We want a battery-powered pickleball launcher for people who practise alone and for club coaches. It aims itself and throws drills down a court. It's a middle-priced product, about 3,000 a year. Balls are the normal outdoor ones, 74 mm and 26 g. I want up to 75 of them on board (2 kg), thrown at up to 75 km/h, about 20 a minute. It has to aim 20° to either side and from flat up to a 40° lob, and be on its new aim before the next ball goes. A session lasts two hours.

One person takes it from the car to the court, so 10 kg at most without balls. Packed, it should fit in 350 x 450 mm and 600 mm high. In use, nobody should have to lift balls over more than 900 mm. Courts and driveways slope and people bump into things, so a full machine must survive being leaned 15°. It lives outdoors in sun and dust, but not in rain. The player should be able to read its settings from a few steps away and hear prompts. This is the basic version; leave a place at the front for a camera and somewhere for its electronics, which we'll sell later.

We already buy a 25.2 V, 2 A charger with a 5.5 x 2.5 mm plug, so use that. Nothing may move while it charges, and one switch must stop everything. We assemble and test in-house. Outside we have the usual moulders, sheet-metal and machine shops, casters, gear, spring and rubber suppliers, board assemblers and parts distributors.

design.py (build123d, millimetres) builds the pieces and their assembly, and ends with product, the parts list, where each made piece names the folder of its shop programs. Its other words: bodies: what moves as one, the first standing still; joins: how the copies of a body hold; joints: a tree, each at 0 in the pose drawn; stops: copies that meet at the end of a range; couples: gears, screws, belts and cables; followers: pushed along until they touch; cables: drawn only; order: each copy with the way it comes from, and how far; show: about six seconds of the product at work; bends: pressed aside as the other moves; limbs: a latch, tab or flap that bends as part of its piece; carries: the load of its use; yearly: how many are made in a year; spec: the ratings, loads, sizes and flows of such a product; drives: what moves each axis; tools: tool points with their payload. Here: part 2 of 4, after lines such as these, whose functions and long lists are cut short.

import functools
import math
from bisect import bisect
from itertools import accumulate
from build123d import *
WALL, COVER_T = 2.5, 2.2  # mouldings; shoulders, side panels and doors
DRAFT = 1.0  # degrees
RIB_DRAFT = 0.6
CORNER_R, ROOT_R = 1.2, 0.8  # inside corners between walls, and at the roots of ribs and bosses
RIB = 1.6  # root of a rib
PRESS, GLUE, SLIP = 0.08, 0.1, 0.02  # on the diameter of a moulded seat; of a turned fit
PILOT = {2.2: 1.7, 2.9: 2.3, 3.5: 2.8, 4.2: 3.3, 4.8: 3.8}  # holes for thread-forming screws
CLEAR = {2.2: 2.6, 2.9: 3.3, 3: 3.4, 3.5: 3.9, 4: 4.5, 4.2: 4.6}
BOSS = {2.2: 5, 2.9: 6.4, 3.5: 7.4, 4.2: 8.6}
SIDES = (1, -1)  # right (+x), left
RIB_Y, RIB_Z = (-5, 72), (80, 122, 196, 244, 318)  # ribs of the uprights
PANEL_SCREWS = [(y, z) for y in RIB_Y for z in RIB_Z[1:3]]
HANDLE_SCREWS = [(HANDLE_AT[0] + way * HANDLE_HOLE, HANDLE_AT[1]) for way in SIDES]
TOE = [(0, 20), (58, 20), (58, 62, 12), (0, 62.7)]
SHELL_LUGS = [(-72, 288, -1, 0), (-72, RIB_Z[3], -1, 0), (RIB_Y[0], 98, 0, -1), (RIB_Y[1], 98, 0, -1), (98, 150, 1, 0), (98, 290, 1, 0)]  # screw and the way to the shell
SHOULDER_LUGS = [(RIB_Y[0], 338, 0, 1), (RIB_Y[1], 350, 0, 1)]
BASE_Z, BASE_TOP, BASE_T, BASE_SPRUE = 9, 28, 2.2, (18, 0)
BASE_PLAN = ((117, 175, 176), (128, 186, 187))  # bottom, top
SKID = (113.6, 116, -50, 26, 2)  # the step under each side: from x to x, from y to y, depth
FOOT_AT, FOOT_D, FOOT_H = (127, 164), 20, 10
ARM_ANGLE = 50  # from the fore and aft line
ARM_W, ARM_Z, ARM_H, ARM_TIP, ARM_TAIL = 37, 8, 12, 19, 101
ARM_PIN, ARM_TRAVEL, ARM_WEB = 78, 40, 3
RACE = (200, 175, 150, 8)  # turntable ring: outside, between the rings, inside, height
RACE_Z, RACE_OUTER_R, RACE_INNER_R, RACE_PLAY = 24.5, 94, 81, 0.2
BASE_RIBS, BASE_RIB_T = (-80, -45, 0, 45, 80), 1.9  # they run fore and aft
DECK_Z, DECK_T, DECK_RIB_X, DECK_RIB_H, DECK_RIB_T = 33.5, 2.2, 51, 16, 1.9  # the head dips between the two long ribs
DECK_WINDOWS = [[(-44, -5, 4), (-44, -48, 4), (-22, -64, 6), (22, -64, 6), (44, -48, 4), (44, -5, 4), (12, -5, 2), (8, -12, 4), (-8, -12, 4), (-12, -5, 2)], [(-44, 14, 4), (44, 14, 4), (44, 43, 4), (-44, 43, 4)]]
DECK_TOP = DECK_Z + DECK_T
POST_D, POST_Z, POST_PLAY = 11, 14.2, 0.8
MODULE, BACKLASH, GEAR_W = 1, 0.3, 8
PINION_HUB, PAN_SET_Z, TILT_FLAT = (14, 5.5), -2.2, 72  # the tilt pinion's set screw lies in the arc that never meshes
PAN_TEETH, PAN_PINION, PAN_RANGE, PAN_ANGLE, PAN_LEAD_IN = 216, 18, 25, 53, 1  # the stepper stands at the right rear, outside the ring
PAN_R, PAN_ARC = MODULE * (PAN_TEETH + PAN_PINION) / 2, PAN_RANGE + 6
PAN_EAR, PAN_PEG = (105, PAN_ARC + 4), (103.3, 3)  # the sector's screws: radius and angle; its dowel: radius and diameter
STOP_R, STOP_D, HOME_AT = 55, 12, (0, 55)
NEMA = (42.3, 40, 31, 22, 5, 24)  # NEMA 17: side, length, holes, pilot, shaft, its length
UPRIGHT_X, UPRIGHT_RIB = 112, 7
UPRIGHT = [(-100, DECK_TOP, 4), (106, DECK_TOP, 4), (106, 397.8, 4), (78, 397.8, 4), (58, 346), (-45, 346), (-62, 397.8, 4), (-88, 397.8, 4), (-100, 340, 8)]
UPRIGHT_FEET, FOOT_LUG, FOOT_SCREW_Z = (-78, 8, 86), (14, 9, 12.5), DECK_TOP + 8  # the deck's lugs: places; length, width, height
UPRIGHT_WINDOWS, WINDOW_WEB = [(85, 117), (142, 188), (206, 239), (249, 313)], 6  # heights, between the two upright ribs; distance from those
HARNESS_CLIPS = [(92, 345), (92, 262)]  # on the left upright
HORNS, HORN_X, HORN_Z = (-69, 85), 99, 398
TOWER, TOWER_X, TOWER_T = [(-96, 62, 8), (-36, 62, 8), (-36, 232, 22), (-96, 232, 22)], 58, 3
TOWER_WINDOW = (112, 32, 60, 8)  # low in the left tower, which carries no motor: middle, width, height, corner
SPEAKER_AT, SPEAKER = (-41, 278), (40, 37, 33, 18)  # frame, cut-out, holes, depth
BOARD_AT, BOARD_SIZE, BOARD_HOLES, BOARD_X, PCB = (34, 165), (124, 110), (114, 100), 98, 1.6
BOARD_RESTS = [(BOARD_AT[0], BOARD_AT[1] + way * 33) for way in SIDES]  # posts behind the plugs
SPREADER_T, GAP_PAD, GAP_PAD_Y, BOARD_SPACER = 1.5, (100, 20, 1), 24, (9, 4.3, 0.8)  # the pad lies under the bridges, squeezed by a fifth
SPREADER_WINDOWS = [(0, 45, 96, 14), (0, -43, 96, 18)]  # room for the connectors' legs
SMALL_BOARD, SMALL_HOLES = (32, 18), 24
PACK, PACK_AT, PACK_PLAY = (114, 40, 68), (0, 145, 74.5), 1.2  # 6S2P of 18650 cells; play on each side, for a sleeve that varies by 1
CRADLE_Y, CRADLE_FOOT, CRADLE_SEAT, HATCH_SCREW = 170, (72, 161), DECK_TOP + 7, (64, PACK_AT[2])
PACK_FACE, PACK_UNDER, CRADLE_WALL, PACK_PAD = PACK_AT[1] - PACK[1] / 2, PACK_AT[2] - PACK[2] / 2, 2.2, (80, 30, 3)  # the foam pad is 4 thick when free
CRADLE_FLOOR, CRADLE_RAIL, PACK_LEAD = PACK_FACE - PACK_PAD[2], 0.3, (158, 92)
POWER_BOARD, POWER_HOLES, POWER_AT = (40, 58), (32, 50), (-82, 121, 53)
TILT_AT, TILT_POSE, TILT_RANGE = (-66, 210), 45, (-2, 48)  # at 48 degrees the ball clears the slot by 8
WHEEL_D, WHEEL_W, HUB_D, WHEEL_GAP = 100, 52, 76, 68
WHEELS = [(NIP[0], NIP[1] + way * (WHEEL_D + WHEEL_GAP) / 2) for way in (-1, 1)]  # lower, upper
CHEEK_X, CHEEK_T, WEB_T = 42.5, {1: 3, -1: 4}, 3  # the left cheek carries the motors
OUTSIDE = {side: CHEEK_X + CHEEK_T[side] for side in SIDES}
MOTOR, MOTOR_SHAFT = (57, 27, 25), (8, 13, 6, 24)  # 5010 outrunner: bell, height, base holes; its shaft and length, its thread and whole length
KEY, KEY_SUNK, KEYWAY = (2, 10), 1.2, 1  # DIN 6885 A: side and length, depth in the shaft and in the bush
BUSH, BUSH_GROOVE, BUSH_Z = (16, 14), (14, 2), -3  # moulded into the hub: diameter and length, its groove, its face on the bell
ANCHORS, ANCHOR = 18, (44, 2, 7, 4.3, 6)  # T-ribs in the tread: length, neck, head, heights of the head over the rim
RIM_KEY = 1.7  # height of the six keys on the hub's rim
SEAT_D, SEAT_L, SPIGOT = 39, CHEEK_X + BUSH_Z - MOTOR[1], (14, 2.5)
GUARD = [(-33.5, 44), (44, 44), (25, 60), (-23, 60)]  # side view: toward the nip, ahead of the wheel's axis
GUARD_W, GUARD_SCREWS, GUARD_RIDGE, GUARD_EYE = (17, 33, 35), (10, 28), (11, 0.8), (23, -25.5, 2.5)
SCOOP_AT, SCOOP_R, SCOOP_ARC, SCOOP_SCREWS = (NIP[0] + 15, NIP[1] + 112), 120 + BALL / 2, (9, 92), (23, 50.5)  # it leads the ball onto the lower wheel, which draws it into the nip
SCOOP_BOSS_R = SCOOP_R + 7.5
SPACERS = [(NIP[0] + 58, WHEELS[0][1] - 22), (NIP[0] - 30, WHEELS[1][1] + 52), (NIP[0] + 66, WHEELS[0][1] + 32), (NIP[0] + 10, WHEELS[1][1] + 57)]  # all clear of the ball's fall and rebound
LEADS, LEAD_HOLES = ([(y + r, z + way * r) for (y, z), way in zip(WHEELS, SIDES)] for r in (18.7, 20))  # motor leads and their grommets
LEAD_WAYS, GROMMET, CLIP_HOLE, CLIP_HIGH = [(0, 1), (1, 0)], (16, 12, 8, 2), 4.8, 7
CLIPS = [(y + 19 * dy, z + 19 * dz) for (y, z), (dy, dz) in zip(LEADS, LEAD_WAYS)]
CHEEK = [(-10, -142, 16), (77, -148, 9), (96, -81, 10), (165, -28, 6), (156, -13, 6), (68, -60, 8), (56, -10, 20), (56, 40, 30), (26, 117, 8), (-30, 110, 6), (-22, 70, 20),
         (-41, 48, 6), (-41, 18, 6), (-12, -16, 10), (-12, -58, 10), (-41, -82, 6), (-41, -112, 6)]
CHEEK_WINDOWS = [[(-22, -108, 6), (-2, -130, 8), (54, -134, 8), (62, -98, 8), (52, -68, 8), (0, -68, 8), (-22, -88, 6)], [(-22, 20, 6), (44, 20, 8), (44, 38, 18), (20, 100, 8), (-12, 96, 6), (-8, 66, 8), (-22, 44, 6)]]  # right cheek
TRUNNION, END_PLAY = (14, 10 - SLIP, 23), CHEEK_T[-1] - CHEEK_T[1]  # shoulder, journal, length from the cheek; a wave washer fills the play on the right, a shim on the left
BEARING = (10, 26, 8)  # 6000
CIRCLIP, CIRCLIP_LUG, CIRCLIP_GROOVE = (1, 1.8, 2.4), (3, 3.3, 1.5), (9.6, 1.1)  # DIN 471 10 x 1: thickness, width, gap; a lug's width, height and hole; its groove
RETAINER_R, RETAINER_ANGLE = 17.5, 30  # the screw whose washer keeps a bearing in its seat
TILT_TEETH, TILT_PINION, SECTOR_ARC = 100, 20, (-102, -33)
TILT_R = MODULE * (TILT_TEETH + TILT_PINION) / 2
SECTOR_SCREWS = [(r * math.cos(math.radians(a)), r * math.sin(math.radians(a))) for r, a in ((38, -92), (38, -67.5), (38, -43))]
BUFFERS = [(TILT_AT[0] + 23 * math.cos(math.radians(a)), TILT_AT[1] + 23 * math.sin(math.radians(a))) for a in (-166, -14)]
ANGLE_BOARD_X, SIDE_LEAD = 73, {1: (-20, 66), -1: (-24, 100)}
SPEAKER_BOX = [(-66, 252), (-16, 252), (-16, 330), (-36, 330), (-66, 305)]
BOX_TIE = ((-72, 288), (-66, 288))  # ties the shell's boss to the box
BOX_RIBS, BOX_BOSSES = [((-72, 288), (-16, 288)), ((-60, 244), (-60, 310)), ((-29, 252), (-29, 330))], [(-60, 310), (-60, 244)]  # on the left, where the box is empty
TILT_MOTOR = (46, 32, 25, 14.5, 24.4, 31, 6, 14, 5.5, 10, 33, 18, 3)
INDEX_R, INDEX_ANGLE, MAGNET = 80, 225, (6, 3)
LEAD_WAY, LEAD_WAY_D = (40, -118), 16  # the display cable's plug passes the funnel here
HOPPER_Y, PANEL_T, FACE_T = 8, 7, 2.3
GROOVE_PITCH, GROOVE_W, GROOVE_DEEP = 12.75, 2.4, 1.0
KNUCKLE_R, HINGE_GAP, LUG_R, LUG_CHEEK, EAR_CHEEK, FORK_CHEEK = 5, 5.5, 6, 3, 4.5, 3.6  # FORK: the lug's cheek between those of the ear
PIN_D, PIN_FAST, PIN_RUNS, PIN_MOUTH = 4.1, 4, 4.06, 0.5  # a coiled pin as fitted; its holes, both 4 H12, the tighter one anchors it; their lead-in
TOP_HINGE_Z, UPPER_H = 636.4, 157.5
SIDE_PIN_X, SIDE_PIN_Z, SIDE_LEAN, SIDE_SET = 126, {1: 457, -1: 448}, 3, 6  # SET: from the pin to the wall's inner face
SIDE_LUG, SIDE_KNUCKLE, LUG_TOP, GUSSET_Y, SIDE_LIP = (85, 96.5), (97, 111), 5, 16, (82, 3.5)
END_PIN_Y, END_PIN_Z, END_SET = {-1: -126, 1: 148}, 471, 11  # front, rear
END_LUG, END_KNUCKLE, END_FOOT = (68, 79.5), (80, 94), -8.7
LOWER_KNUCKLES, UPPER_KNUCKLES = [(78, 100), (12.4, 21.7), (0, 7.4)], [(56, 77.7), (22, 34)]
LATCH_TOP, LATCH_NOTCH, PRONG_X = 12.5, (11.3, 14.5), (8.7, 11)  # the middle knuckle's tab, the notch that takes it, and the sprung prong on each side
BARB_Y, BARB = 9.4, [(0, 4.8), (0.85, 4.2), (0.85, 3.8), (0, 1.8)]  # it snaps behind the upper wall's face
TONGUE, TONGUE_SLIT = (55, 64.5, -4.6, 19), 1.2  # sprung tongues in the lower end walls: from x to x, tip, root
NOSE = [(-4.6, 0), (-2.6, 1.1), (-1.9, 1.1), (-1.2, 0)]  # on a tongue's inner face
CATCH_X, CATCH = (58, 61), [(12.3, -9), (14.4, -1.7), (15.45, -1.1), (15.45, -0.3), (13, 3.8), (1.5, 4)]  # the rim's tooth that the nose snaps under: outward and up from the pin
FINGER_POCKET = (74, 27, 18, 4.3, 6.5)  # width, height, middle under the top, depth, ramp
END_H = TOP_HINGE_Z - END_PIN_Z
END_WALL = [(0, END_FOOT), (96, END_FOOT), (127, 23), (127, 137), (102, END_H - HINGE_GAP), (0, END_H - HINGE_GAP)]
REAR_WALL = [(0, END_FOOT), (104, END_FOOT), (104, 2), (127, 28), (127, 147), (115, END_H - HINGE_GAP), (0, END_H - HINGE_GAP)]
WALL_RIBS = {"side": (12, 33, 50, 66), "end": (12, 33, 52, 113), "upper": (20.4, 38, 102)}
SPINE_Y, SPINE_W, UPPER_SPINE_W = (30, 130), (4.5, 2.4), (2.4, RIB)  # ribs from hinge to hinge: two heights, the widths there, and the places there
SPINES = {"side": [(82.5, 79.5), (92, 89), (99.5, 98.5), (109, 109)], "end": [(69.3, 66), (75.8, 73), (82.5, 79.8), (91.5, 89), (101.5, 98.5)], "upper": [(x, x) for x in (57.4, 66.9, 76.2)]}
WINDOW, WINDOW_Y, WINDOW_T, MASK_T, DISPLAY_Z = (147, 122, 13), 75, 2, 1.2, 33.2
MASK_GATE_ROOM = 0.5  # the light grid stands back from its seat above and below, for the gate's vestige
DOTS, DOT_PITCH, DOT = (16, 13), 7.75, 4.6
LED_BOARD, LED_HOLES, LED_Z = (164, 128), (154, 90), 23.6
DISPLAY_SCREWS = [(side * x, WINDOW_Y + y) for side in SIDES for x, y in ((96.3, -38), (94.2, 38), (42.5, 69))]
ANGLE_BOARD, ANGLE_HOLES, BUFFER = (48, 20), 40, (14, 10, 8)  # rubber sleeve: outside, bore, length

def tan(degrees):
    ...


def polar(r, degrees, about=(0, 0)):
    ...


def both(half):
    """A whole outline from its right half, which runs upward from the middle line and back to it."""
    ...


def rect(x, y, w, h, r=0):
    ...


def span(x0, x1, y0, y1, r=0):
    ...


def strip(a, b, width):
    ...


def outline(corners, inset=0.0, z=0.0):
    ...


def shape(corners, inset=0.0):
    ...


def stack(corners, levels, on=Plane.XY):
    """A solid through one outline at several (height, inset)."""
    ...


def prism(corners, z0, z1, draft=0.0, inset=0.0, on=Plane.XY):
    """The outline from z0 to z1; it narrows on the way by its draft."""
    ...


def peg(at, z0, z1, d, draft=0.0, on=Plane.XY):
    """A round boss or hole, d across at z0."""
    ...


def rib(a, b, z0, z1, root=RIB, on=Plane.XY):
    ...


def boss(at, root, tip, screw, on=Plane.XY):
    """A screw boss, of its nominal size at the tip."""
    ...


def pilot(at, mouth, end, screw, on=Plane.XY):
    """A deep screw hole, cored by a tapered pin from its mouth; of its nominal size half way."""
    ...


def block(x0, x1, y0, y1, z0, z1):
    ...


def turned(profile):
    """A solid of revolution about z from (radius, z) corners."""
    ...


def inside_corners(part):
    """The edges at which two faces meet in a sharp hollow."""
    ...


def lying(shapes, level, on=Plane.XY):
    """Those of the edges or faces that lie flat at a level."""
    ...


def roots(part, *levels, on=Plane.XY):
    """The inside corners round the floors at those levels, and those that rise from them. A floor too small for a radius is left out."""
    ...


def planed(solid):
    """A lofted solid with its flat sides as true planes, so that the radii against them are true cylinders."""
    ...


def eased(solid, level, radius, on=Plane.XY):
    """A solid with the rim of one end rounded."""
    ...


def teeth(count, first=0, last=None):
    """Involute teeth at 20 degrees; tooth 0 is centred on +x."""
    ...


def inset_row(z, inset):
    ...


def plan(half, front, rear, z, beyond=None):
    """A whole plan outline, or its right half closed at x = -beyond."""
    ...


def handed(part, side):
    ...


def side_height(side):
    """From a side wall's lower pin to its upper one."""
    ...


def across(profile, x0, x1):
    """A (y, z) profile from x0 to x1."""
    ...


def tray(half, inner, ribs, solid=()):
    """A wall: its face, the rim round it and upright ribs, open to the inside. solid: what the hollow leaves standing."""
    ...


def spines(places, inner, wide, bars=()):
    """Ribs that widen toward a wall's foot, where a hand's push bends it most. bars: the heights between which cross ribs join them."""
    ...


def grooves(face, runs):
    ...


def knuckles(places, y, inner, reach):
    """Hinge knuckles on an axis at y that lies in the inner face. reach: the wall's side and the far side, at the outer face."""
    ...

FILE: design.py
def knuckle_cores(places, y, inner, root):
    """Pockets that keep the knuckles thin-walled: behind the eye of the outer ones, right through the pinless ones. root: the way to the wall."""
    (x0, x1), middle = places[0], sum(places[0]) / 2
    pockets = [span(way * a, way * b, y + root * 3.7, y + root * 8.5) for way in SIDES for a, b in ((x0 + 3, middle - 1.5), (middle + 1.5, x1 - 3))]
    pockets += [span(a, b, y - 2.6, y + 2.6) for x0, x1 in places[1:] for a, b in ([(WALL - x1, x1 - WALL)] if not x0 else [(x0 + WALL, x1 - WALL), (WALL - x1, -x0 - WALL)])]
    return [prism(pocket, inner - 6, inner + PANEL_T - FACE_T, DRAFT) for pocket in pockets]


def pin_hole(at, way, length, d):
    """From a point to the face where the pin enters."""
    return Plane(at, z_dir=way) * turned([(0, -0.5), (d / 2, -0.5), (d / 2, length - PIN_MOUTH), (d / 2 + PIN_MOUTH + 0.2, length + 0.2), (0, length + 0.2)])


def pin_holes(place, y, z, d):
    return [pin_hole((way * place[0], y, z), (way, 0, 0), place[1] - place[0], d) for way in SIDES]


def latch(y, inner, lean=0):
    """The tab over the middle knuckle, and the two prongs whose barbs keep the upper wall upright; 5 N at its top edge folds it."""
    face, tab, (x0, x1) = inner + PANEL_T, LOWER_KNUCKLES[-1][1] - 0.2, PRONG_X
    found = [prism(span(-tab, tab, y, y + LATCH_TOP), inner, face, RIB_DRAFT)]
    for way in SIDES:
        found.append(prism(span(way * x0, way * x1, y - HINGE_GAP - 1, y + LATCH_TOP), inner, face, RIB_DRAFT))
        barb = [(way * (x1 + x), inner + z - LATCH_TOP * tan(lean)) for x, z in ((-1, BARB[0][1]), *BARB, (-1, BARB[-1][1]))]
        found.append(prism(barb, -y - BARB_Y, 0.1 - y - LATCH_TOP, on=Plane.XZ))
    return found


def latch_core(y, inner):
    return prism(span(WALL - LOWER_KNUCKLES[-1][1], LOWER_KNUCKLES[-1][1] - WALL, y + KNUCKLE_R + 0.5, y + LATCH_TOP - 2), inner - 1, inner + PANEL_T - FACE_T, DRAFT)


def ear_slots(place, inner, top):
    """The room between an ear's two cheeks."""
    return [prism(span(way * (place[0] + EAR_CHEEK), way * (place[1] - EAR_CHEEK), -10, top), -LUG_R - 1, inner + PANEL_T - FACE_T, RIB_DRAFT) for way in SIDES]


def lower_ears(place, inner, skirt):
    """The ears that take the lower pins. skirt: they hang below the wall, and a gusset leads into it."""
    root = inner + PANEL_T - (0 if skirt else 1)
    foot = [(-LUG_R - 0.3, inner), (1, root)] if skirt else [(-LUG_R - 1.2, inner), (-LUG_R - 1.4, root)]
    crown = [(GUSSET_Y, root), (GUSSET_Y, inner), (LUG_R, -LUG_R, 8)] if skirt else [(LUG_R + 1.7, root), (LUG_R + 1.6, inner), (LUG_R + 0.2, inner - 4), (LUG_R, -LUG_R, LUG_R - 0.2)]
    profile = [*crown, (-LUG_R, -LUG_R, LUG_R - 0.2), *foot]
    levels = [(-LUG_R - 1, 0.14), (inner, 0), (root, 0.08)] if skirt else [(-LUG_R - 1, 0.26), (root, 0)]
    ears = [across(profile, way * place[0], way * place[1]) & stack(span(way * place[0], way * place[1], -12, 20), levels) for way in SIDES]
    return [ear - slot for ear, slot in zip(ears, ear_slots(place, inner, 20))]


def finger_pocket(top, grown):
    (wide, high, under, deep, ramp), face = FINGER_POCKET, SIDE_SET + PANEL_T
    mouth, floor = rect(0, top - under, wide, high, 4), rect(0, top - under + ramp / 2, wide, high - ramp, 4)
    return Solid.make_loft([outline(mouth, -1.3 * grown, face + 0.01), outline(floor, deep * tan(30) - 0.6 * grown, face - deep - grown)], ruled=True)


def lower_side_wall(side):
    tall, face = side_height(side), SIDE_SET + PANEL_T
    top, drop = tall - HINGE_GAP, SIDE_PIN_Z[1] - SIDE_PIN_Z[side]
    foot = (LUG_TOP + (face - 1) * math.sin(math.radians(SIDE_LEAN))) / math.cos(math.radians(SIDE_LEAN)) - (PANEL_T - 1) * tan(DRAFT)  # rests on the rim's lugs
    half = [(0, foot - SIDE_LIP[1]), (SIDE_LIP[0], foot - SIDE_LIP[1]), (SIDE_LIP[0], foot), (111, foot), (111, drop + 16), (126, drop + 31), (126, drop + 72), (134, drop + 85), (134, top - 14), (122, top), (0, top)]
    runs = [(k * GROOVE_PITCH, {9: drop + 26, 10: drop + 84}.get(abs(k), foot + 4), top - (38 if abs(k) < 4 else 12 if abs(k) == 10 else 5)) for k in range(-10, 11)]
    stiffener = rib((-130, GUSSET_Y - 0.5), (130, GUSSET_Y - 0.5), face, SIDE_SET + 0.5)
    with BuildPart() as wall:
        add(tray(half, SIDE_SET, WALL_RIBS["side"], [finger_pocket(top, 2.4), stiffener, *spines(SPINES["side"], SIDE_SET, SPINE_W, [(0, foot + 3.5), (GUSSET_Y - 2, GUSSET_Y + 1)])]))
        add([*lower_ears(SIDE_KNUCKLE, SIDE_SET, True), *knuckles(LOWER_KNUCKLES, tall, SIDE_SET, (-7, KNUCKLE_R - 0.15)), *latch(tall, SIDE_SET, SIDE_LEAN)])
        add([*grooves(face, runs), finger_pocket(top, 0), latch_core(tall, SIDE_SET), *ear_slots(SIDE_KNUCKLE, SIDE_SET, LUG_R), *knuckle_cores(LOWER_KNUCKLES, tall, SIDE_SET, -1)], mode=Mode.SUBTRACT)
        add([*pin_holes(SIDE_KNUCKLE, 0, 0, PIN_RUNS), *pin_holes(LOWER_KNUCKLES[0], tall, SIDE_SET, PIN_FAST)], mode=Mode.SUBTRACT)
    return wall.part


def make_lower_right_wall():
    return lower_side_wall(1)


def make_lower_left_wall():
    return lower_side_wall(-1)


def lower_end_wall(half):
    """Its two tongues snap under the rim's teeth, and keep it upright against 1.3 N m."""
    face, (x0, x1, tip, root), slit = END_SET + PANEL_T, TONGUE, TONGUE_SLIT
    plate, stiffener = face - FACE_T, rib((-130, root + 3), (130, root + 3), face, END_SET + 0.5)
    slits = [(x0 - slit, root), (x0 - slit, tip - slit), (x1 + slit, tip - slit), (x1 + slit, root), (x1, root), (x1, tip), (x0, tip), (x0, root)]
    nose = [(NOSE[0][0], plate + 1), *((y, plate - high) for y, high in NOSE), (NOSE[-1][0], plate + 1)]
    with BuildPart() as wall:
        add(tray(half, END_SET, WALL_RIBS["end"], [stiffener, *spines(SPINES["end"], END_SET, SPINE_W, [(-20, END_FOOT + 4.2), (-2.5, 0), (3, 5.5)])]))
        add([*lower_ears(END_KNUCKLE, END_SET, False), *knuckles(LOWER_KNUCKLES, END_H, END_SET, (-7, KNUCKLE_R - 0.15)), *latch(END_H, END_SET)])
        add([prism(span(way * (CATCH_X[0] - 1.5), way * (CATCH_X[1] + 1.5), -20, tip), END_SET - 1, plate, DRAFT) for way in SIDES], mode=Mode.SUBTRACT)  # the tooth passes the rim here
        add([prism([(way * x, y) for x, y in slits], plate - 0.01, face + 1) for way in SIDES], mode=Mode.SUBTRACT)
        add([across(nose, way * (x0 + 1), way * (x1 - 1)) for way in SIDES])
        add([*knuckle_cores(LOWER_KNUCKLES, END_H, END_SET, -1), latch_core(END_H, END_SET), *pin_holes(END_KNUCKLE, 0, 0, PIN_RUNS), *pin_holes(LOWER_KNUCKLES[0], END_H, END_SET, PIN_FAST)], mode=Mode.SUBTRACT)
    return wall.part


def make_lower_rear_wall():
    xs = [(k + 0.5) * GROOVE_PITCH for k in range(-10, 10)]
    start = lambda x: TONGUE[3] + 6 if TONGUE[0] < x < TONGUE[1] else END_FOOT + 5 if x < 100 else x - 93
    with BuildPart() as wall:
        add(lower_end_wall(REAR_WALL))
        add(grooves(END_SET + PANEL_T, [(x, start(abs(x)), END_H - HINGE_GAP - 5 - max(abs(x) - 113, 0)) for x in xs]), mode=Mode.SUBTRACT)
    return wall.part


LED_SCREWS = [(x * LED_HOLES[0] / 2, WINDOW_Y + y * LED_HOLES[1] / 2) for x in SIDES for y in SIDES]


def make_display_back():
    face = END_SET + PANEL_T
    with BuildPart() as back:
        add(lower_end_wall(END_WALL))
        add([boss(at, face - 1, LED_Z, 2.9) for at in LED_SCREWS])
        add([peg(at, face - 3, LED_Z + 1, PILOT[2.9]) for at in LED_SCREWS] + [peg(at, face - 3, face + 1, CLEAR[2.9]) for at in DISPLAY_SCREWS], mode=Mode.SUBTRACT)
        add(prism(rect(LEAD_WAY[0], 6.5, 4.4, 15, 2), face - 3, face + 1), mode=Mode.SUBTRACT)  # passes the cable and its plug, but not its tie
    return back.part


def display_mound(inset):
    face, frame = END_SET + PANEL_T, rect(0, WINDOW_Y, WINDOW[0] + 14, WINDOW[1] + 15, WINDOW[2] + 7)
    rim = [outline(both(END_WALL), 0.9 + inset, face - inset), outline(both(END_WALL), 1 + inset, face + 2 - 0.7 * inset)]
    return Solid.make_loft([*rim, outline(frame, 0.2 * inset, DISPLAY_Z - inset)], ruled=True)


GRID, MASK_Z = (DOTS[0] * DOT_PITCH + 3, DOTS[1] * DOT_PITCH + 3), DISPLAY_Z - WINDOW_T - MASK_T


def make_display_frame():
    face = END_SET + PANEL_T
    standing = [prism(rect(0, WINDOW_Y, *WINDOW), DISPLAY_Z, MASK_Z - 1.6, inset=-2), *(boss(at, DISPLAY_Z, face, 2.9) for at in DISPLAY_SCREWS)]
    with BuildPart() as frame:
        add(display_mound(0))
        add(display_mound(2.3).cut(*standing), mode=Mode.SUBTRACT)
        add(prism(rect(0, WINDOW_Y, *WINDOW), MASK_Z, DISPLAY_Z + 1, -DRAFT, -0.2), mode=Mode.SUBTRACT)  # seat of light grid and window
        with BuildSketch(Plane.XY.offset(DISPLAY_Z)), Locations((0, WINDOW_Y)):
            RectangleRounded(GRID[0] + 0.4, GRID[1] + 0.4, 2)
        extrude(amount=-8, mode=Mode.SUBTRACT)
        add([peg(at, face - 1, face + 8, PILOT[2.9]) for at in DISPLAY_SCREWS], mode=Mode.SUBTRACT)
    return frame.part


def make_window():
    with BuildPart() as window:
        with BuildSketch():
            RectangleRounded(*WINDOW)
        extrude(amount=WINDOW_T)
    return window.part


def make_light_grid():
    """The black mask behind the window; its cells keep each dot's light apart."""
    deep = MASK_Z - LED_Z - PCB - 0.4
    with BuildPart() as grid:
        with BuildSketch():
            RectangleRounded(WINDOW[0], WINDOW[1] - 2 * MASK_GATE_ROOM, WINDOW[2])
        extrude(amount=MASK_T)
        add(prism(rect(0, 0, *GRID, 2), 0, -deep, DRAFT))
        with GridLocations(DOT_PITCH, DOT_PITCH, *DOTS):
            add(prism(rect(0, 0, DOT, DOT), MASK_T, -deep, -8), mode=Mode.SUBTRACT)
    return grid.part


def upper_wall(half, runs, lean):
    stop = (HINGE_GAP + (PANEL_T - 1) * tan(DRAFT) + (PANEL_T - 1) * math.sin(math.radians(lean))) / math.cos(math.radians(lean))
    stop = KNUCKLE_R + (stop - KNUCKLE_R) * PANEL_T / (PANEL_T - 1)  # the knuckles' heels land on the lower wall
    bridge = rib(*((way * WALL_RIBS["upper"][1], LATCH_NOTCH[1] + 1.8) for way in SIDES), PANEL_T, 0.5, 2.4)  # carries the rim on over the notch
    with BuildPart() as wall:
        add(tray(half, 0, WALL_RIBS["upper"], [bridge, *spines(SPINES["upper"], 0, UPPER_SPINE_W)]))
        add(knuckles(UPPER_KNUCKLES, 0, 0, (7, -stop)))
        add([*grooves(PANEL_T, runs), *knuckle_cores(UPPER_KNUCKLES, 0, 0, 1), *pin_holes(UPPER_KNUCKLES[0], 0, 0, PIN_RUNS)], mode=Mode.SUBTRACT)
        add(block(-LATCH_NOTCH[0], LATCH_NOTCH[0], 0, LATCH_NOTCH[1], -1, PANEL_T + 1), mode=Mode.SUBTRACT)
    return wall.part


def make_upper_side_wall():
    half = [(0, HINGE_GAP), (121, HINGE_GAP), (134, 18), (134, 85), (126, 106), (126, 148), (119, UPPER_H), (0, UPPER_H)]
    runs = [(k * GROOVE_PITCH, 19 if abs(k) in (0, 1, 10) else 9, 88 if abs(k) == 10 else UPPER_H - (30 if abs(k) < 4 else 4)) for k in range(-10, 11)]
    return upper_wall(half, runs, SIDE_LEAN)


def make_upper_end_wall():
    edge, notch = 132.5, (65, 86)
    half = [(0, HINGE_GAP), (122, HINGE_GAP), (edge, 16), (edge, UPPER_H), (notch[1] + 2, UPPER_H), (notch[1], UPPER_H - 2.5), (notch[0], UPPER_H - 2.5), (notch[0] - 2, UPPER_H), (0, UPPER_H)]
    xs = [(k + 0.5) * GROOVE_PITCH for k in range(-10, 10)]
    runs = [(x, 31 if abs(x) < 12 else 11 if abs(x) > 120 else 9, UPPER_H - (30 if abs(x) < 35 else 6.5 if notch[0] < abs(x) < notch[1] else 4)) for x in xs]
    with BuildPart() as wall:
        add(upper_wall(half, runs, 0))
        for way in SIDES:  # flanges that close the corners
            wedge = prism([(way * edge, 0), (way * (edge - 0.4), -38), (way * (edge - 1.6), -38), (way * (edge - 2), 0)], -80, -160, on=Plane.XZ)
            add(wedge & across([(84, 0), (106, -37, 3), (144, -37, 3), (UPPER_H, 0)], way * 125, way * 135))
        add(prism(rect(0, 22.5, 23, 11), PANEL_T + 0.5, PANEL_T - GROOVE_DEEP, 12), mode=Mode.SUBTRACT)  # thumb pad
    return wall.part


# ---- Base and pan joint

ARMS = [Location((x * FOOT_AT[0], y * FOOT_AT[1], 0), (0, 0, math.degrees(math.atan2(y, x * tan(ARM_ANGLE))))) for x, y in ((1, -1), (1, 1), (-1, 1), (-1, -1))]
RACE_OUTER, RACE_INNER = ([polar(r, start + 90 * k) for k in range(4)] for r, start in ((RACE_OUTER_R, 0), (RACE_INNER_R, 45)))
STOP_ANGLE = PAN_RANGE + 3 + math.degrees(STOP_D / STOP_R)
PAN_AT, PAN_SCREWS = polar(PAN_R, PAN_ANGLE), [polar(PAN_EAR[0], PAN_ANGLE + way * PAN_EAR[1]) for way in SIDES]
STEPPER_HOLES = [(PAN_AT[0] + x * NEMA[2] / 2, PAN_AT[1] + y * NEMA[2] / 2) for x in SIDES for y in SIDES]
ARM_TOP, HOME_Z, SENSOR_GAP, STEPPER_Z, STEPPER_SEAT_T = ARM_Z + ARM_H, 31, 3, RACE_Z + NEMA[5], 3
ARM_PIN_Z = ARM_TOP - ARM_WEB - 0.7  # the wave washer presses in this gap


def small_holes(at):
    return [(at[0] + way * SMALL_HOLES / 2, at[1]) for way in SIDES]


def ring_rib(r, z0, z1, root):
    lean = abs(z1 - z0) * tan(RIB_DRAFT)
    return turned([(r - root / 2, z0), (r + root / 2, z0), (r + root / 2 - lean, z1), (r - root / 2 + lean, z1)])


def wedge(middle, half):
    return [(0, 0), polar(300, middle - half), polar(300, middle + half)]


TUNNEL, TUNNEL_WALL, TUNNEL_TOP = span(-ARM_TAIL - ARM_TRAVEL - 2, 30, -ARM_W / 2 - 0.2, ARM_W / 2 + 0.2, 4), 2.3, ARM_TOP + 0.1


def dish(low, high, inset):
    row = lambda z: [a + (b - a) * (z - BASE_Z) / (BASE_TOP - BASE_Z) - inset for a, b in zip(*BASE_PLAN)]
    return Solid.make_loft([plan(*row(z), z) for z in (low, high)], ruled=True)


def base_ribs():
    """Deep ribs carry the ring's load out to the four tunnels, whose walls rise as ribs too."""
    top, roof = BASE_TOP + 2, TUNNEL_TOP + WALL
    ribs = [rib(a, b, BASE_Z, top, BASE_RIB_T) for a, b in [((-130, 0), (130, 0)), *(((x, -190), (x, 190)) for x in BASE_RIBS)]]
    tunnel = prism(TUNNEL, BASE_Z, top, DRAFT, -TUNNEL_WALL - 0.2) - prism(TUNNEL, roof, top + 1, -DRAFT, RIB - TUNNEL_WALL)
    return [*ribs, *(arm * tunnel for arm in ARMS), ring_rib(RACE_OUTER_R, BASE_Z, top, 2.1)]


def rib_steps():
    """The steps in the ribs that centre the ring, and those that clear the gears."""
    r, top = (RACE[0] + RACE_PLAY) / 2, BASE_TOP + 0.5
    seat = turned([(0, RACE_Z), (r, RACE_Z), (r + 0.03, top - 2), (r + 2, top), (0, top)])
    gears = turned([(0, RACE_Z), (PAN_R - 10.5, RACE_Z), (PAN_R - 10.4, RACE_Z - 1), (PAN_R + 11.2, RACE_Z - 1), (PAN_R + 11.3, top), (0, top)]) & prism(wedge(PAN_ANGLE, PAN_EAR[1] + 5), top + 1, 20, DRAFT)
    return [seat, gears - block(PAN_R - 5, 200, -200, 200, 0, 40)]


def magnet_seat():
    """Three crush ribs grip the home magnet."""
    floor, ribs = HOME_Z - MAGNET[1], [prism(strip(HOME_AT, polar(MAGNET[0], 120 * k, HOME_AT), 1.2), 0, 50) for k in range(3)]
    return peg(HOME_AT, floor, 40, MAGNET[0] - PRESS).fuse(peg(HOME_AT, floor, 40, MAGNET[0] + 0.6).cut(*ribs)).clean()


def make_base():
    floor, tunnel = BASE_Z + BASE_T, eased(prism(TUNNEL, TUNNEL_TOP, 0, -DRAFT), TUNNEL_TOP, CORNER_R)
    stops, dowel = [polar(STOP_R, way * STOP_ANGLE) for way in SIDES], polar(PAN_PEG[0], PAN_ANGLE)
    with BuildPart() as base:
        add(dish(BASE_Z, BASE_TOP, 0))
        add([prism(span(side * SKID[0], side * SKID[1], *SKID[2:4], 1), BASE_Z, BASE_Z - SKID[4], 5) for side in SIDES])
        add(peg(BASE_SPRUE, BASE_Z - SKID[4], BASE_Z, 6, -5))  # seat of the sprue
        add(dish(floor, BASE_TOP + 1, 2.6).cut(*base_ribs()), mode=Mode.SUBTRACT)
        fillet(roots(base.part, floor, TUNNEL_TOP + WALL), ROOT_R)
        add(rib_steps(), mode=Mode.SUBTRACT)
        add([peg(at, RACE_Z, floor - 1, 12.4, -DRAFT) for at in RACE_OUTER] + [boss(at, floor - 1, RACE_Z, 2.9) for at in PAN_SCREWS] + [peg(dowel, RACE_Z, floor - 1, 6, -DRAFT)])
        add([peg(at, HOME_Z, floor - 1, STOP_D, -DRAFT) for at in stops] + [peg(HOME_AT, HOME_Z, floor - 1, 9.6, -DRAFT), peg((0, 0), POST_Z + POST_PLAY + WALL, floor - 1, 21, -DRAFT)])
        add([arm * tunnel for arm in ARMS] + [peg((0, 0), POST_Z + POST_PLAY + WALL, 40, 17, -DRAFT)], mode=Mode.SUBTRACT)
        add([arm * part for arm in ARMS for part in (peg((-ARM_PIN, 0), ARM_TOP + 1, ARM_PIN_Z, 6.1, DRAFT), boss((-ARM_PIN, 0), ARM_TOP + 1, 26.5, 2.9))])
        add([arm * peg((-ARM_PIN, 0), 0, 30, PILOT[2.9]) for arm in ARMS] + [pilot(at, RACE_Z, floor, 2.9) for at in PAN_SCREWS] + [peg(dowel, ARM_TOP + 1.5, 30, PAN_PEG[1] + 0.2)], mode=Mode.SUBTRACT)
        add([peg(at, RACE_Z - 3, 0, 8.4, -DRAFT) for at in RACE_OUTER] + [peg(at, 0, 30, CLEAR[4]) for at in RACE_OUTER], mode=Mode.SUBTRACT)
        add([peg((0, 0), POST_Z + POST_PLAY, 0, 16, -DRAFT), peg((0, 0), 0, 30, POST_D + 0.6)], mode=Mode.SUBTRACT)
        add([peg(at, floor, 40, STOP_D - 5.2, -DRAFT) for at in stops] + [peg(HOME_AT, floor, HOME_Z, 4.2, -DRAFT), magnet_seat()], mode=Mode.SUBTRACT)
        seam = dish(BASE_Z - 1, BASE_TOP + 1, 0.6)
        add([prism(span(x - 0.5, x + 0.5, -200, -150), 0, 40) - seam for x in (-TOE[1][0], TOE[1][0])], mode=Mode.SUBTRACT)  # lines that carry on the toe cover's
    return base.part

def make_outrigger():
    edge, web = span(-ARM_TAIL, ARM_TIP, -ARM_W / 2, ARM_W / 2, 8), ARM_H - ARM_WEB
    seat, brace = FOOT_H - ARM_Z, ARM_TRAVEL - ARM_PIN + 12
    standing = [boss((0, 0), ARM_H, seat, 2.9), rib((0, -20), (0, 20), ARM_H, seat, 1.8), rib((brace, 0), (20, 0), ARM_H, seat, 1.8), rib((brace, -20), (brace, 20), ARM_H, seat, 1.8)]
    with BuildPart() as arm:
        add(stack(edge, [(0, 0), (ARM_H - 1, 0.2), (ARM_H, 1.1)]))
        add(prism(edge, -1, web, DRAFT, 2.6).cut(*standing), mode=Mode.SUBTRACT)
        fillet(roots(arm.part, web), CORNER_R)
        with BuildSketch(), Locations((-ARM_PIN + ARM_TRAVEL / 2, 0)):
            SlotCenterToCenter(ARM_TRAVEL - 0.3, 6.4)  # its ends are the stops
        extrude(amount=ARM_H, mode=Mode.SUBTRACT)
        add(peg((0, 0), 0, ARM_H - 1.8, PILOT[2.9]), mode=Mode.SUBTRACT)
        add(prism(rect(0, ARM_H / 2 + 0.5, 19, 3.6, 1.6), ARM_TIP + 1, ARM_TIP - 1, 5, on=Plane.YZ), mode=Mode.SUBTRACT)  # nail grip
    return arm.part


def toothed_arc(count, start, end, inner):
    """A sector of a wheel between two angles; the gap between two teeth lies at angle 0."""
    step = 360 / count
    edges = teeth(count, math.ceil(start / step), math.floor(end / step) - 1)
    first, last = edges[0] @ 0, edges[-1] @ 1
    ends = [p.normalized() * inner for p in (last, first + last, first)]
    return Rot(0, 0, step / 2) * Face(Wire([*edges, Edge.make_line(last, ends[0]), Edge.make_three_point_arc(*ends), Edge.make_line(ends[2], first)]))


def make_pan_sector():
    """Its back lies against the turntable ring, which so sets the gears' distance.."""
    back, root = RACE[0] / 2, MODULE * (PAN_TEETH / 2 - 1.25)
    with BuildPart() as sector:
        extrude(toothed_arc(PAN_TEETH, -PAN_ARC, PAN_ARC, back - 1), GEAR_W, (0, 0, 1))
        add((turned(span(back - 1, PAN_EAR[0] + 4, 0, WALL)) & prism(wedge(0, PAN_EAR[1] + 2.4), 0, WALL)).cut(prism(wedge(0, PAN_ARC - 2), 0, WALL)))  # ears
        add([peg((0, 0), 0, GEAR_W, 2 * back, -RIB_DRAFT), ring_rib((back + root) / 2, GEAR_W, WALL, 2.6) & prism(wedge(0, PAN_ARC - 3), GEAR_W, 0, DRAFT)], mode=Mode.SUBTRACT)
        add(turned([(0, 0), (PAN_PEG[1] / 2, 0), (PAN_PEG[1] / 2, -2), (PAN_PEG[1] / 2 - 0.4, -2.5), (0, -2.5)]).moved(Pos(PAN_PEG[0], 0)))
        add([peg(polar(PAN_EAR[0], way * PAN_EAR[1]), 0, GEAR_W, CLEAR[2.9]) for way in SIDES], mode=Mode.SUBTRACT)
    return sector.part


def pinion(count, shaft, hub, set_z, lead_in=0):
    """Hobbed brass."""
    with BuildPart() as gear:
        extrude(Face(Wire(teeth(count))), GEAR_W, (0, 0, 1))
        if hub:
            Cylinder(PINION_HUB[0] / 2, hub, align=(Align.CENTER, Align.CENTER, Align.MAX))
        if lead_in:  # the teeth find their way into the sector's
            tip = MODULE * (count / 2 + 1)
            add(turned([(tip - 2 * lead_in, GEAR_W + lead_in), (tip + lead_in, GEAR_W - 2 * lead_in), (tip + lead_in, GEAR_W + lead_in)]), mode=Mode.SUBTRACT)
        Hole((shaft + SLIP) / 2)
        add([peg((0, 0), -hub, 0.4 - hub, shaft + 0.8, 45), peg((0, set_z), 0, MODULE * (count / 2 + 2), 3, on=Plane.YZ)], mode=Mode.SUBTRACT)
    return gear.part


def make_pan_pinion():
    return pinion(PAN_PINION, NEMA[4], PINION_HUB[1], PAN_SET_Z, PAN_LEAD_IN)


def make_tilt_pinion():
    return pinion(TILT_PINION, TILT_MOTOR[6], 0, GEAR_W / 2)


CRADLE_FEET = [(side * CRADLE_FOOT[0], CRADLE_FOOT[1]) for side in SIDES]
POWER_SCREWS = [(POWER_AT[0] + x * POWER_HOLES[0] / 2, POWER_AT[1] + y * POWER_HOLES[1] / 2) for x in SIDES for y in SIDES]
LUG_FACE = UPRIGHT_X - WALL


def foot_lug(y, grown=0.0):
    """The side view of a lug of the deck."""
    _, wide, high = FOOT_LUG
    return [(y + way * (wide / 2 + grown + lean), z, r) for way, lean, z, r in ((-1, 0.3, DECK_TOP - 1, 0), (1, 0.3, DECK_TOP - 1, 0), (1, 0, DECK_TOP + high + grown, 4 + grown), (-1, 0, DECK_TOP + high + grown, 4 + grown))]


def foot_pilots(side):
    return [pilot((y, FOOT_SCREW_Z), side * LUG_FACE, side * (LUG_FACE - 12), 4.2, Plane.YZ) for y in UPRIGHT_FEET]


def deck_ribs():
    """They lead the uprights' load to the ring, and carry the pack behind it."""
    x, lug, (ahead, middle, behind) = DECK_RIB_X, LUG_FACE - FOOT_LUG[0] + 2, UPRIGHT_FEET
    right = [((x, -135), (x, behind)), ((x, ahead), (lug, ahead)), ((x, -40), (lug, ahead)), ((x, 40), (lug, behind))]
    runs = [((side * a[0], a[1]), (side * b[0], b[1])) for a, b in right for side in SIDES] + [((-lug, y), (lug, y)) for y in (middle, behind)]
    tail = [(200, DECK_TOP + DECK_RIB_H), (200, CRADLE_SEAT), (CRADLE_FOOT[1] - 9, CRADLE_SEAT), (behind + 3, DECK_TOP + DECK_RIB_H)]  # falls to the cradle's seat
    tails = [planed(rib((side * CRADLE_FOOT[0], middle), (side * CRADLE_FOOT[0], CRADLE_FOOT[1]), DECK_TOP - 1, DECK_TOP + DECK_RIB_H, DECK_RIB_T)) - across(tail, -100, 100) for side in SIDES]
    rest = rib((-CRADLE_FOOT[0], CRADLE_FLOOR + 1), (CRADLE_FOOT[0], CRADLE_FLOOR + 1), DECK_TOP - 1, PACK_UNDER - CRADLE_RAIL - CRADLE_WALL - 0.07)  # under the cradle's far end
    return [*(planed(rib(a, b, DECK_TOP - 1, DECK_TOP + DECK_RIB_H, DECK_RIB_T)) for a, b in runs), *tails, planed(rest)]


def make_deck():
    """The body's floor."""
    top, edge, bore = DECK_TOP + DECK_RIB_H, inset_row(DECK_Z, WALL + 0.6), (RACE[2] - RACE_PLAY) / 2
    pedestal = rect(*PAN_AT, NEMA[0] + 3, NEMA[0] + 3, 5)
    lugs = [prism(foot_lug(y), side * (LUG_FACE - FOOT_LUG[0] - 1), side * UPRIGHT_X, on=Plane.YZ) & prism(span(side * (LUG_FACE - FOOT_LUG[0]), side * LUG_FACE, -150, 150), DECK_TOP - 1, 60, RIB_DRAFT) for side in SIDES for y in UPRIGHT_FEET]
    with BuildPart() as deck:
        extrude(Face(plan(*edge, DECK_Z)), DECK_T, (0, 0, 1))
        add([prism(window, DECK_Z, DECK_TOP) for window in DECK_WINDOWS], mode=Mode.SUBTRACT)
        add([*deck_ribs(), planed(prism(pedestal, top, DECK_TOP - 1, -DRAFT))])
        fillet(roots(deck.part, DECK_TOP), ROOT_R)
        add(lugs)  # square at the root, where the uprights' sockets fit them
        add(turned([(bore - 2.1, DECK_Z + 1), (bore, DECK_Z + 1), (bore, DECK_Z), (bore - 0.08, DECK_Z - 6.5), (bore - 0.8, DECK_Z - 7.5), (bore - 1.9, DECK_Z - 7.5)]))  # spigot in the ring's bore
        add([peg((0, 0), POST_Z, DECK_Z + 1, POST_D - 0.4, -RIB_DRAFT), peg((STOP_R, 0), RACE_Z + 1.5, DECK_Z + 1, STOP_D, -DRAFT)])  # centre post, stop peg
        fillet([edge for edge in lying(inside_corners(deck.part), DECK_Z) if edge.radius < bore - 1], ROOT_R)  # the ring's seat stays square
        add([boss(at, DECK_TOP - 1, DECK_TOP + SENSOR_GAP, 2.2) for at in small_holes(HOME_AT)] + [boss(at, DECK_TOP - 1, CRADLE_SEAT, 2.9) for at in CRADLE_FEET] + [boss(at, DECK_TOP - 1, POWER_AT[2], 2.9) for at in POWER_SCREWS])
        add([pilot((0, 0), POST_Z, DECK_TOP, 4.8), peg((0, 0), DECK_TOP, top + 1, 6), peg((STOP_R, 0), 0, DECK_Z + 0.5, STOP_D - 4.2, DRAFT / 2)], mode=Mode.SUBTRACT)
        add([eased(prism(pedestal, STEPPER_Z - STEPPER_SEAT_T, DECK_Z - 1, -DRAFT, 2.2), STEPPER_Z - STEPPER_SEAT_T, CORNER_R), prism(pedestal, STEPPER_Z, top + 1, -DRAFT, -1.5)], mode=Mode.SUBTRACT)
        add([prism(span(side * (LUG_FACE - FOOT_LUG[0] + 2.2), side * (LUG_FACE - 2.2), y - 2.4, y + 2.4), DECK_Z - 1, FOOT_SCREW_Z - 4, DRAFT) for side in SIDES for y in UPRIGHT_FEET], mode=Mode.SUBTRACT)
        holes = [(RACE_INNER, CLEAR[4]), (STEPPER_HOLES, CLEAR[3]), ([PAN_AT], NEMA[3] + 0.1), (CRADLE_FEET, PILOT[2.9]), (small_holes(HOME_AT), PILOT[2.2])]
        add([peg(at, 0, top + 1, d) for places, d in holes for at in places] + [pilot(at, POWER_AT[2], DECK_TOP, 2.9) for at in POWER_SCREWS] + foot_pilots(1) + foot_pilots(-1), mode=Mode.SUBTRACT)
    return deck.part


# ---- Chassis

TILT_MOTOR_AT = (TILT_AT[0], TILT_AT[1] - TILT_R)
BOARD_SCREWS = [(BOARD_AT[0] + y * BOARD_HOLES[0] / 2, BOARD_AT[1] + z * BOARD_HOLES[1] / 2) for y in SIDES for z in SIDES]
SPEAKER_SCREWS = [(SPEAKER_AT[0] + y * SPEAKER[2] / 2, SPEAKER_AT[1] + z * SPEAKER[2] / 2) for y in SIDES for z in SIDES]
ANGLE_SCREWS = [(TILT_AT[0] + way * ANGLE_HOLES / 2, TILT_AT[1]) for way in SIDES]
RETAINER_AT = polar(RETAINER_R, RETAINER_ANGLE, TILT_AT)


def motor_holes(size):
    """A worm gearbox's tapped holes, from its output shaft; the motor lies at -x."""
    return [(size[3] - size[0] / 2 + x * size[10] / 2, y * size[11] / 2) for x in SIDES for y in SIDES]


TILT_MOTOR_SCREWS = [(TILT_MOTOR_AT[0] + y, TILT_MOTOR_AT[1] + x) for x, y in motor_holes(TILT_MOTOR)]


def bearing_seat():
    """A drafted bore with six straight crush ribs, which grip the outer ring. Its shoulder and a screw's washer shut the bearing in."""
    ribs = [prism(strip(TILT_AT, polar(BEARING[1], 60 * k, TILT_AT), 3), 50, 70, on=Plane.YZ) for k in range(6)]
    grip = peg(TILT_AT, TOWER_X, TOWER_X + BEARING[2], BEARING[1] - PRESS, on=Plane.YZ)
    return grip.fuse(peg(TILT_AT, TOWER_X, TOWER_X + BEARING[2], BEARING[1] + 2.6, DRAFT, Plane.YZ).cut(*ribs)).clean()


def horn_pilots(side):
    return [pilot((side * HORN_X, y), HORN_Z, HORN_Z - 12, 3.5) for y in HORNS]


def upright(side):
    """A ribbed side frame with the tower that carries a tilt bearing: the right one takes tilt motor and speaker, the left one the angle sensor."""
    along, back, tips, inside = dict(on=Plane.YZ), UPRIGHT_X - WALL, UPRIGHT_X - WALL - UPRIGHT_RIB, TOWER_X + TOWER_T
    runs = [((y, 30), (y, 400)) for y in RIB_Y] + [((-110, z), (110, z)) for z in RIB_Z[:4]] + [((-16, RIB_Z[4]), (110, RIB_Z[4]))]
    ribs = [planed(rib(a, b, back + 1, tips + 0.5, 1.7, **along)) for a, b in runs] + [planed(rib(a, b, back + 1, tips + 3, 1.5, **along)) for a, b in (BOX_RIBS if side < 0 else [BOX_TIE])]
    ribs += [planed(prism(SPEAKER_BOX, back + 1, tips + 1, RIB_DRAFT, -0.8, **along)) - planed(prism(SPEAKER_BOX, back + 2, tips, -RIB_DRAFT, 0.8, **along))]
    sockets = [foot_lug(y, play) for y, play in zip(UPRIGHT_FEET, (0.4, 0.1, 0.4))]  # they slide over the deck's lugs; the middle one locates
    ribs += [planed(prism(socket, back + 1, tips + 0.5, RIB_DRAFT, -2, **along)) for socket in sockets]
    screws = [(3.5, tips, [lug[:2] for lug in SHELL_LUGS + SHOULDER_LUGS]), (2.9, tips, PANEL_SCREWS), (2.9, BOARD_X, BOARD_SCREWS + BOARD_RESTS), (2.9, tips, SPEAKER_SCREWS if side > 0 else BOX_BOSSES), (4.2, tips, HANDLE_SCREWS)]
    post = lambda x, y, d: [(UPRIGHT_X, y + d / 2 + 0.15), (x - d / 2, y + d / 2, d / 2 - 0.1), (x - d / 2, y - d / 2, d / 2 - 0.1), (UPRIGHT_X, y - d / 2 - 0.15)]
    with BuildPart() as frame:
        add(prism(UPRIGHT, UPRIGHT_X, tips, DRAFT, **along))
        add(planed(prism(UPRIGHT, tips - 1, back, DRAFT, 2.1, **along)).cut(*ribs), mode=Mode.SUBTRACT)
        add([eased(prism(TOWER, UPRIGHT_X, TOWER_X, DRAFT, **along), TOWER_X, CORNER_R + WALL, **along), *(boss(at, back + 1, tip, d, **along) for d, tip, places in screws for at in places)])
        fillet(roots(frame.part, back, **along), ROOT_R)
        add([prism(post(HORN_X, y, BOSS[3.5]), HORN_Z - 15, HORN_Z) & prism(span(-120, 120, HORN_Z - 14.5, 420), UPRIGHT_X, 90, DRAFT, **along) for y in HORNS])
        standing = [peg(TILT_AT, TOWER_X + BEARING[2] + 2, TOWER_X, BEARING[1] + 7, -DRAFT, **along), *(boss(at, TOWER_X, ANGLE_BOARD_X, 2.2, **along) for at in ANGLE_SCREWS if side < 0)]
        standing.append(boss(RETAINER_AT, TOWER_X, TOWER_X + BEARING[2] + 2, 2.9, **along))
        add([eased(prism(TOWER, UPRIGHT_X + 1, inside, DRAFT, WALL, **along), inside, CORNER_R, **along).cut(*standing), *(prism(rect(y, HORN_Z - 7, 3.2, 9, 1), UPRIGHT_X + 1, HORN_X + 4, RIB_DRAFT, **along) for y in HORNS)], mode=Mode.SUBTRACT)
        if side > 0:
            add([peg(at, TOWER_X - 11, TOWER_X + 1, BUFFER[1] + 0.2, -DRAFT / 2, **along) for at in BUFFERS])
        else:  # the tower's window, and seats for the harness's clips
            add(prism(rect(TILT_AT[0], *TOWER_WINDOW), TOWER_X - 1, inside + 1, **along), mode=Mode.SUBTRACT)
            add([peg(at, tips, back + 1, 13, -DRAFT, **along) for at in HARNESS_CLIPS])
            add([part for at in HARNESS_CLIPS for part in (peg(at, tips + CHEEK_T[-1], 120, 8.4, -DRAFT, **along), peg(at, 90, 120, CLIP_HOLE, **along))], mode=Mode.SUBTRACT)
        add([prism(socket, back, tips - 1, -RIB_DRAFT, **along) for socket in sockets], mode=Mode.SUBTRACT)
        add([prism(span(RIB_Y[0] + (WINDOW_WEB if side > 0 or z0 < RIB_Z[3] else 27), RIB_Y[1] - WINDOW_WEB, z0, z1, 6), back - 1, 120, **along) for z0, z1 in UPRIGHT_WINDOWS], mode=Mode.SUBTRACT)
        add([bearing_seat(), peg(TILT_AT, 50, 80, BEARING[1] - 4, **along), peg(TILT_AT, TOWER_X, TOWER_X + 0.5, BEARING[1] + 1.2, 45, **along)], mode=Mode.SUBTRACT)
        add([pilot(at, tip, UPRIGHT_X, d, **along) for d, tip, places in screws for at in places], mode=Mode.SUBTRACT)
        holes = [([SIDE_LEAD[side]], 12), ([(y, FOOT_SCREW_Z) for y in UPRIGHT_FEET], CLEAR[4.2]), ([RETAINER_AT], PILOT[2.9])]
        holes += [([SPEAKER_AT], SPEAKER[1]), ([TILT_MOTOR_AT], TILT_MOTOR[9] + 0.2), (TILT_MOTOR_SCREWS, CLEAR[3])] if side > 0 else []
        add([peg(at, 40, 120, d, **along) for places, d in holes for at in places], mode=Mode.SUBTRACT)
        add([peg(at, inside + 1, TOWER_X - 8.8, BUFFER[1] - 4.2, DRAFT, **along) for at in BUFFERS] if side > 0 else [pilot(at, ANGLE_BOARD_X, inside, 2.2, **along) for at in ANGLE_SCREWS], mode=Mode.SUBTRACT)
        add(horn_pilots(1), mode=Mode.SUBTRACT)
    return handed(frame.part, side)


def make_right_upright():
    return upright(1)


def make_left_upright():
    return upright(-1)


def pack_room(wall=0.0):
    high = PACK[2] + CRADLE_RAIL + PACK_PLAY
    room = prism(rect(0, PACK_UNDER - CRADLE_RAIL + high / 2, PACK[0] + 2 * PACK_PLAY, high, 3), wall - CRADLE_FLOOR, -CRADLE_Y, -DRAFT, -wall, Plane.XZ)
    return eased(room, wall - CRADLE_FLOOR, CORNER_R + wall, Plane.XZ)


def lead_notch():
    y, z = PACK_LEAD
    return across([(y - 8, z - 7, 3), (CRADLE_Y + 10, z - 8), (CRADLE_Y + 10, z + 8), (y - 8, z + 7, 3)], -PACK[0] / 2 + 2, -PACK[0] / 2 - 8)


def make_battery_cradle():
    """The pack slides in from the rear on two rails, and its lead leaves through a notch."""
    along, bosses = dict(on=Plane.XZ), [(side * HATCH_SCREW[0], HATCH_SCREW[1]) for side in SIDES]
    feet = [prism(span(side * (PACK[0] / 2), side * (CRADLE_FOOT[0] + 6), CRADLE_SEAT - 1, CRADLE_SEAT + 3.07), -CRADLE_Y, 7 - CRADLE_FOOT[1], RIB_DRAFT, **along) for side in SIDES]
    with BuildPart() as cradle:
        add([pack_room(CRADLE_WALL), *(foot & block(-100, 100, 100, 200, CRADLE_SEAT, 60) for foot in feet)])
        add([boss(at, -CRADLE_Y, 13 - CRADLE_Y, 3.5, **along) for at in bosses])
        add([pack_room().cut(*(peg((x, PACK_UNDER - 1.2), 1 - CRADLE_FLOOR, -CRADLE_Y + 4, 2.4, **along) for x in (-35, 35))), lead_notch()], mode=Mode.SUBTRACT)
        add([pilot(at, -CRADLE_Y, 13 - CRADLE_Y, 3.5, **along) for at in bosses] + [peg(at, 30, 50, CLEAR[2.9]) for at in CRADLE_FEET], mode=Mode.SUBTRACT)
    return cradle.part


def board_blank(size, holes, d, thickness=PCB, windows=()):
    with BuildPart() as board:
        with BuildSketch():
            RectangleRounded(*size, 2)
            with Locations(*holes):
                Circle(d / 2, mode=Mode.SUBTRACT)
            for x, y, w, h in windows:
                with Locations((x, y)):
                    RectangleRounded(w, h, 2, mode=Mode.SUBTRACT)
        extrude(amount=thickness)
    return board.part


def corners_of(size):
    return [(x * size[0] / 2, y * size[1] / 2) for x in SIDES for y in SIDES]


def make_main_board():
    return board_blank(BOARD_SIZE, corners_of(BOARD_HOLES), 3.2)


def make_wheel_board():
    return board_blank(BOARD_SIZE, corners_of(BOARD_HOLES), 3.2)


def make_power_board():
    return board_blank(POWER_BOARD, corners_of(POWER_HOLES), 3.2)


def make_heat_spreader():
    return board_blank(BOARD_SIZE, corners_of(BOARD_HOLES), 3.4, SPREADER_T, SPREADER_WINDOWS)


def make_display_board():
    return board_blank(LED_BOARD, corners_of(LED_HOLES), 3.2)


def make_hall_board():
    return board_blank(SMALL_BOARD, small_holes((0, 0)), 2.7)


def make_module_board():
    return board_blank(SMALL_BOARD, small_holes((0, 0)), 2.7)


def make_angle_board():
    return board_blank(ANGLE_BOARD, [(way * ANGLE_HOLES / 2, 0) for way in SIDES], 2.7)


# ---- Head

SCOOP_MIDDLE = sum(SCOOP_ARC) / 2
SCOOP_HOLES = [polar(SCOOP_BOSS_R, angle - 90, SCOOP_AT) for angle in SCOOP_SCREWS]
GUARD_HOLES = [(y - GUARD[0][1], z + way * u) for (y, z), way in zip(WHEELS, (1, -1)) for u in GUARD_SCREWS]
MOTOR_SCREWS = [polar(MOTOR[2] / 2, 90 * k, wheel) for wheel in WHEELS for k in range(4)]
CHEEK_HOLES = [([(0, 0)], BEARING[0] + 0.2), (GUARD_HOLES, CLEAR[2.9]), (SCOOP_HOLES, CLEAR[3.5]), (SPACERS, CLEAR[4])]


def cheek_plate(side, holes, windows=()):
    with BuildPart() as cheek:
        with BuildSketch():
            add(shape(CHEEK))
            for window in windows:
                add(shape(window), mode=Mode.SUBTRACT)
            for places, d in CHEEK_HOLES + holes:
                with Locations(*places):
                    Circle(d / 2, mode=Mode.SUBTRACT)
        extrude(amount=CHEEK_T[side])
    return cheek.part


def make_cheek():
    return cheek_plate(1, [(SECTOR_SCREWS, CLEAR[2.9])], CHEEK_WINDOWS)


def make_motor_cheek():
    return cheek_plate(-1, [(WHEELS, SPIGOT[0] + 0.2), (MOTOR_SCREWS, CLEAR[3]), (LEAD_HOLES, GROMMET[1]), (CLIPS, CLIP_HOLE)])


TRUNNION_PILOT, TRUNNION_SHOULDER, TRUNNION_THREAD, LEAD_IN, RELIEF = 2.5, TOWER_X - OUTSIDE[-1], (5, 12), 0.5, (1.1, 0.25)
CIRCLIP_END = TRUNNION_SHOULDER + BEARING[2] + END_PLAY + CIRCLIP_GROOVE[1]  # the groove's far flank, from the cheek


def make_trunnion():
    shoulder, journal, length = TRUNNION[0] / 2, TRUNNION[1] / 2, TRUNNION[2]
    groove, start = CIRCLIP_GROOVE[0] / 2, CIRCLIP_END - CIRCLIP_GROOVE[1]
    with BuildPart() as trunnion:
        with BuildSketch(Plane.XZ):
            Polygon((0, -TRUNNION_PILOT), (journal - LEAD_IN, -TRUNNION_PILOT), (journal, LEAD_IN - TRUNNION_PILOT), (journal, 0), (shoulder, 0), (shoulder, TRUNNION_SHOULDER),
                    (journal - RELIEF[1], TRUNNION_SHOULDER), (journal - RELIEF[1], TRUNNION_SHOULDER + RELIEF[0]), (journal, TRUNNION_SHOULDER + RELIEF[0]),
                    (journal, start), (groove, start), (groove, CIRCLIP_END), (journal, CIRCLIP_END),
                    (journal, length - LEAD_IN), (journal - LEAD_IN, length), (0, length), align=None)
        revolve(axis=Axis.Z)
        add(peg((0, 0), -TRUNNION_PILOT, TRUNNION_THREAD[1] - TRUNNION_PILOT, TRUNNION_THREAD[0]), mode=Mode.SUBTRACT)  # M5
        with Locations((0, 0, length)):
            Hole(MAGNET[0] / 2 + 0.05, MAGNET[1])  # for the angle sensor's magnet
    return trunnion.part


SEAT_BORE = 11


def make_motor_seat():
    """Sets the motor in the middle of its wheel and leads its heat into the cheek."""
    with BuildPart() as seat:
        with BuildSketch(Plane.XZ):
            Polygon((0, -SPIGOT[1]), (SPIGOT[0] / 2 - LEAD_IN, -SPIGOT[1]), (SPIGOT[0] / 2, LEAD_IN - SPIGOT[1]), (SPIGOT[0] / 2, 0), (SEAT_D / 2 - LEAD_IN, 0), (SEAT_D / 2, LEAD_IN),
                    (SEAT_D / 2, SEAT_L - LEAD_IN), (SEAT_D / 2 - LEAD_IN, SEAT_L), (0, SEAT_L), align=None)
        revolve(axis=Axis.Z)
        Hole(SEAT_BORE / 2)
        with PolarLocations(MOTOR[2] / 2, 4):
            Hole(CLEAR[3] / 2)
    return seat.part


@functools.cache
def hub_rim():
    """Six keys drive the tread. The T-ribs lie inside the rubber, and hold it down against its own pull."""
    half, r, (length, neck, head, under, over) = WHEEL_W / 2, HUB_D / 2, ANCHOR
    ring = lambda r: turned([(0, -half), (r - half * tan(RIB_DRAFT), -half), (r, 0), (r - half * tan(RIB_DRAFT), half), (0, half)])
    key = planed(stack(span(20, 50, -7, 7), [(-half, 0.3), (0, 0), (half, 0.3)])) & ring(r + RIM_KEY)
    side = lambda foot: ((-1, neck + 3, 0), (foot - 0.1, neck + 3, 0), (foot - 0.1, neck, ROOT_R), (under, neck, ROOT_R), (under, head, 0), (over, head, 0))
    tee = lambda foot: [(r + x, way * y / 2, radius) for way in (-1, 1) for x, y, radius in side(foot)[::-way]]
    anchors = [planed(stack(tee(foot), [(-length / 2, length / 2 * tan(RIB_DRAFT)), (0, 0), (length / 2, length / 2 * tan(RIB_DRAFT))])) for foot in (0, RIM_KEY, 0)]
    return ring(r).fuse(*(Rot(0, 0, 60 * k + 30) * key for k in range(6)), *(Rot(0, 0, 360 * (k + 0.5) / ANCHORS) * anchors[k % 3] for k in range(ANCHORS))).clean()


def bush_blank():
    r, middle, (groove, wide) = BUSH[0] / 2, BUSH[1] / 2, BUSH_GROOVE
    return turned([(0, 0), (r, 0), (r, middle - wide / 2), (groove / 2, middle - wide / 2), (groove / 2, middle + wide / 2), (r, middle + wide / 2), (r, BUSH[1]), (0, BUSH[1])])


def make_hub_bush():
    """Knurled and moulded into the hub. The nut clamps it to the motor's bell, so that no plastic is in the joint."""
    shaft = MOTOR_SHAFT[0]
    with BuildPart() as bush:
        add(bush_blank())
        Hole((shaft + SLIP) / 2)
        add([peg((0, 0), 0, 0.4, shaft + 0.8, 45), block(0, shaft / 2 + KEYWAY, -KEY[0] / 2, KEY[0] / 2, 0, BUSH[1])], mode=Mode.SUBTRACT)
    return bush.part
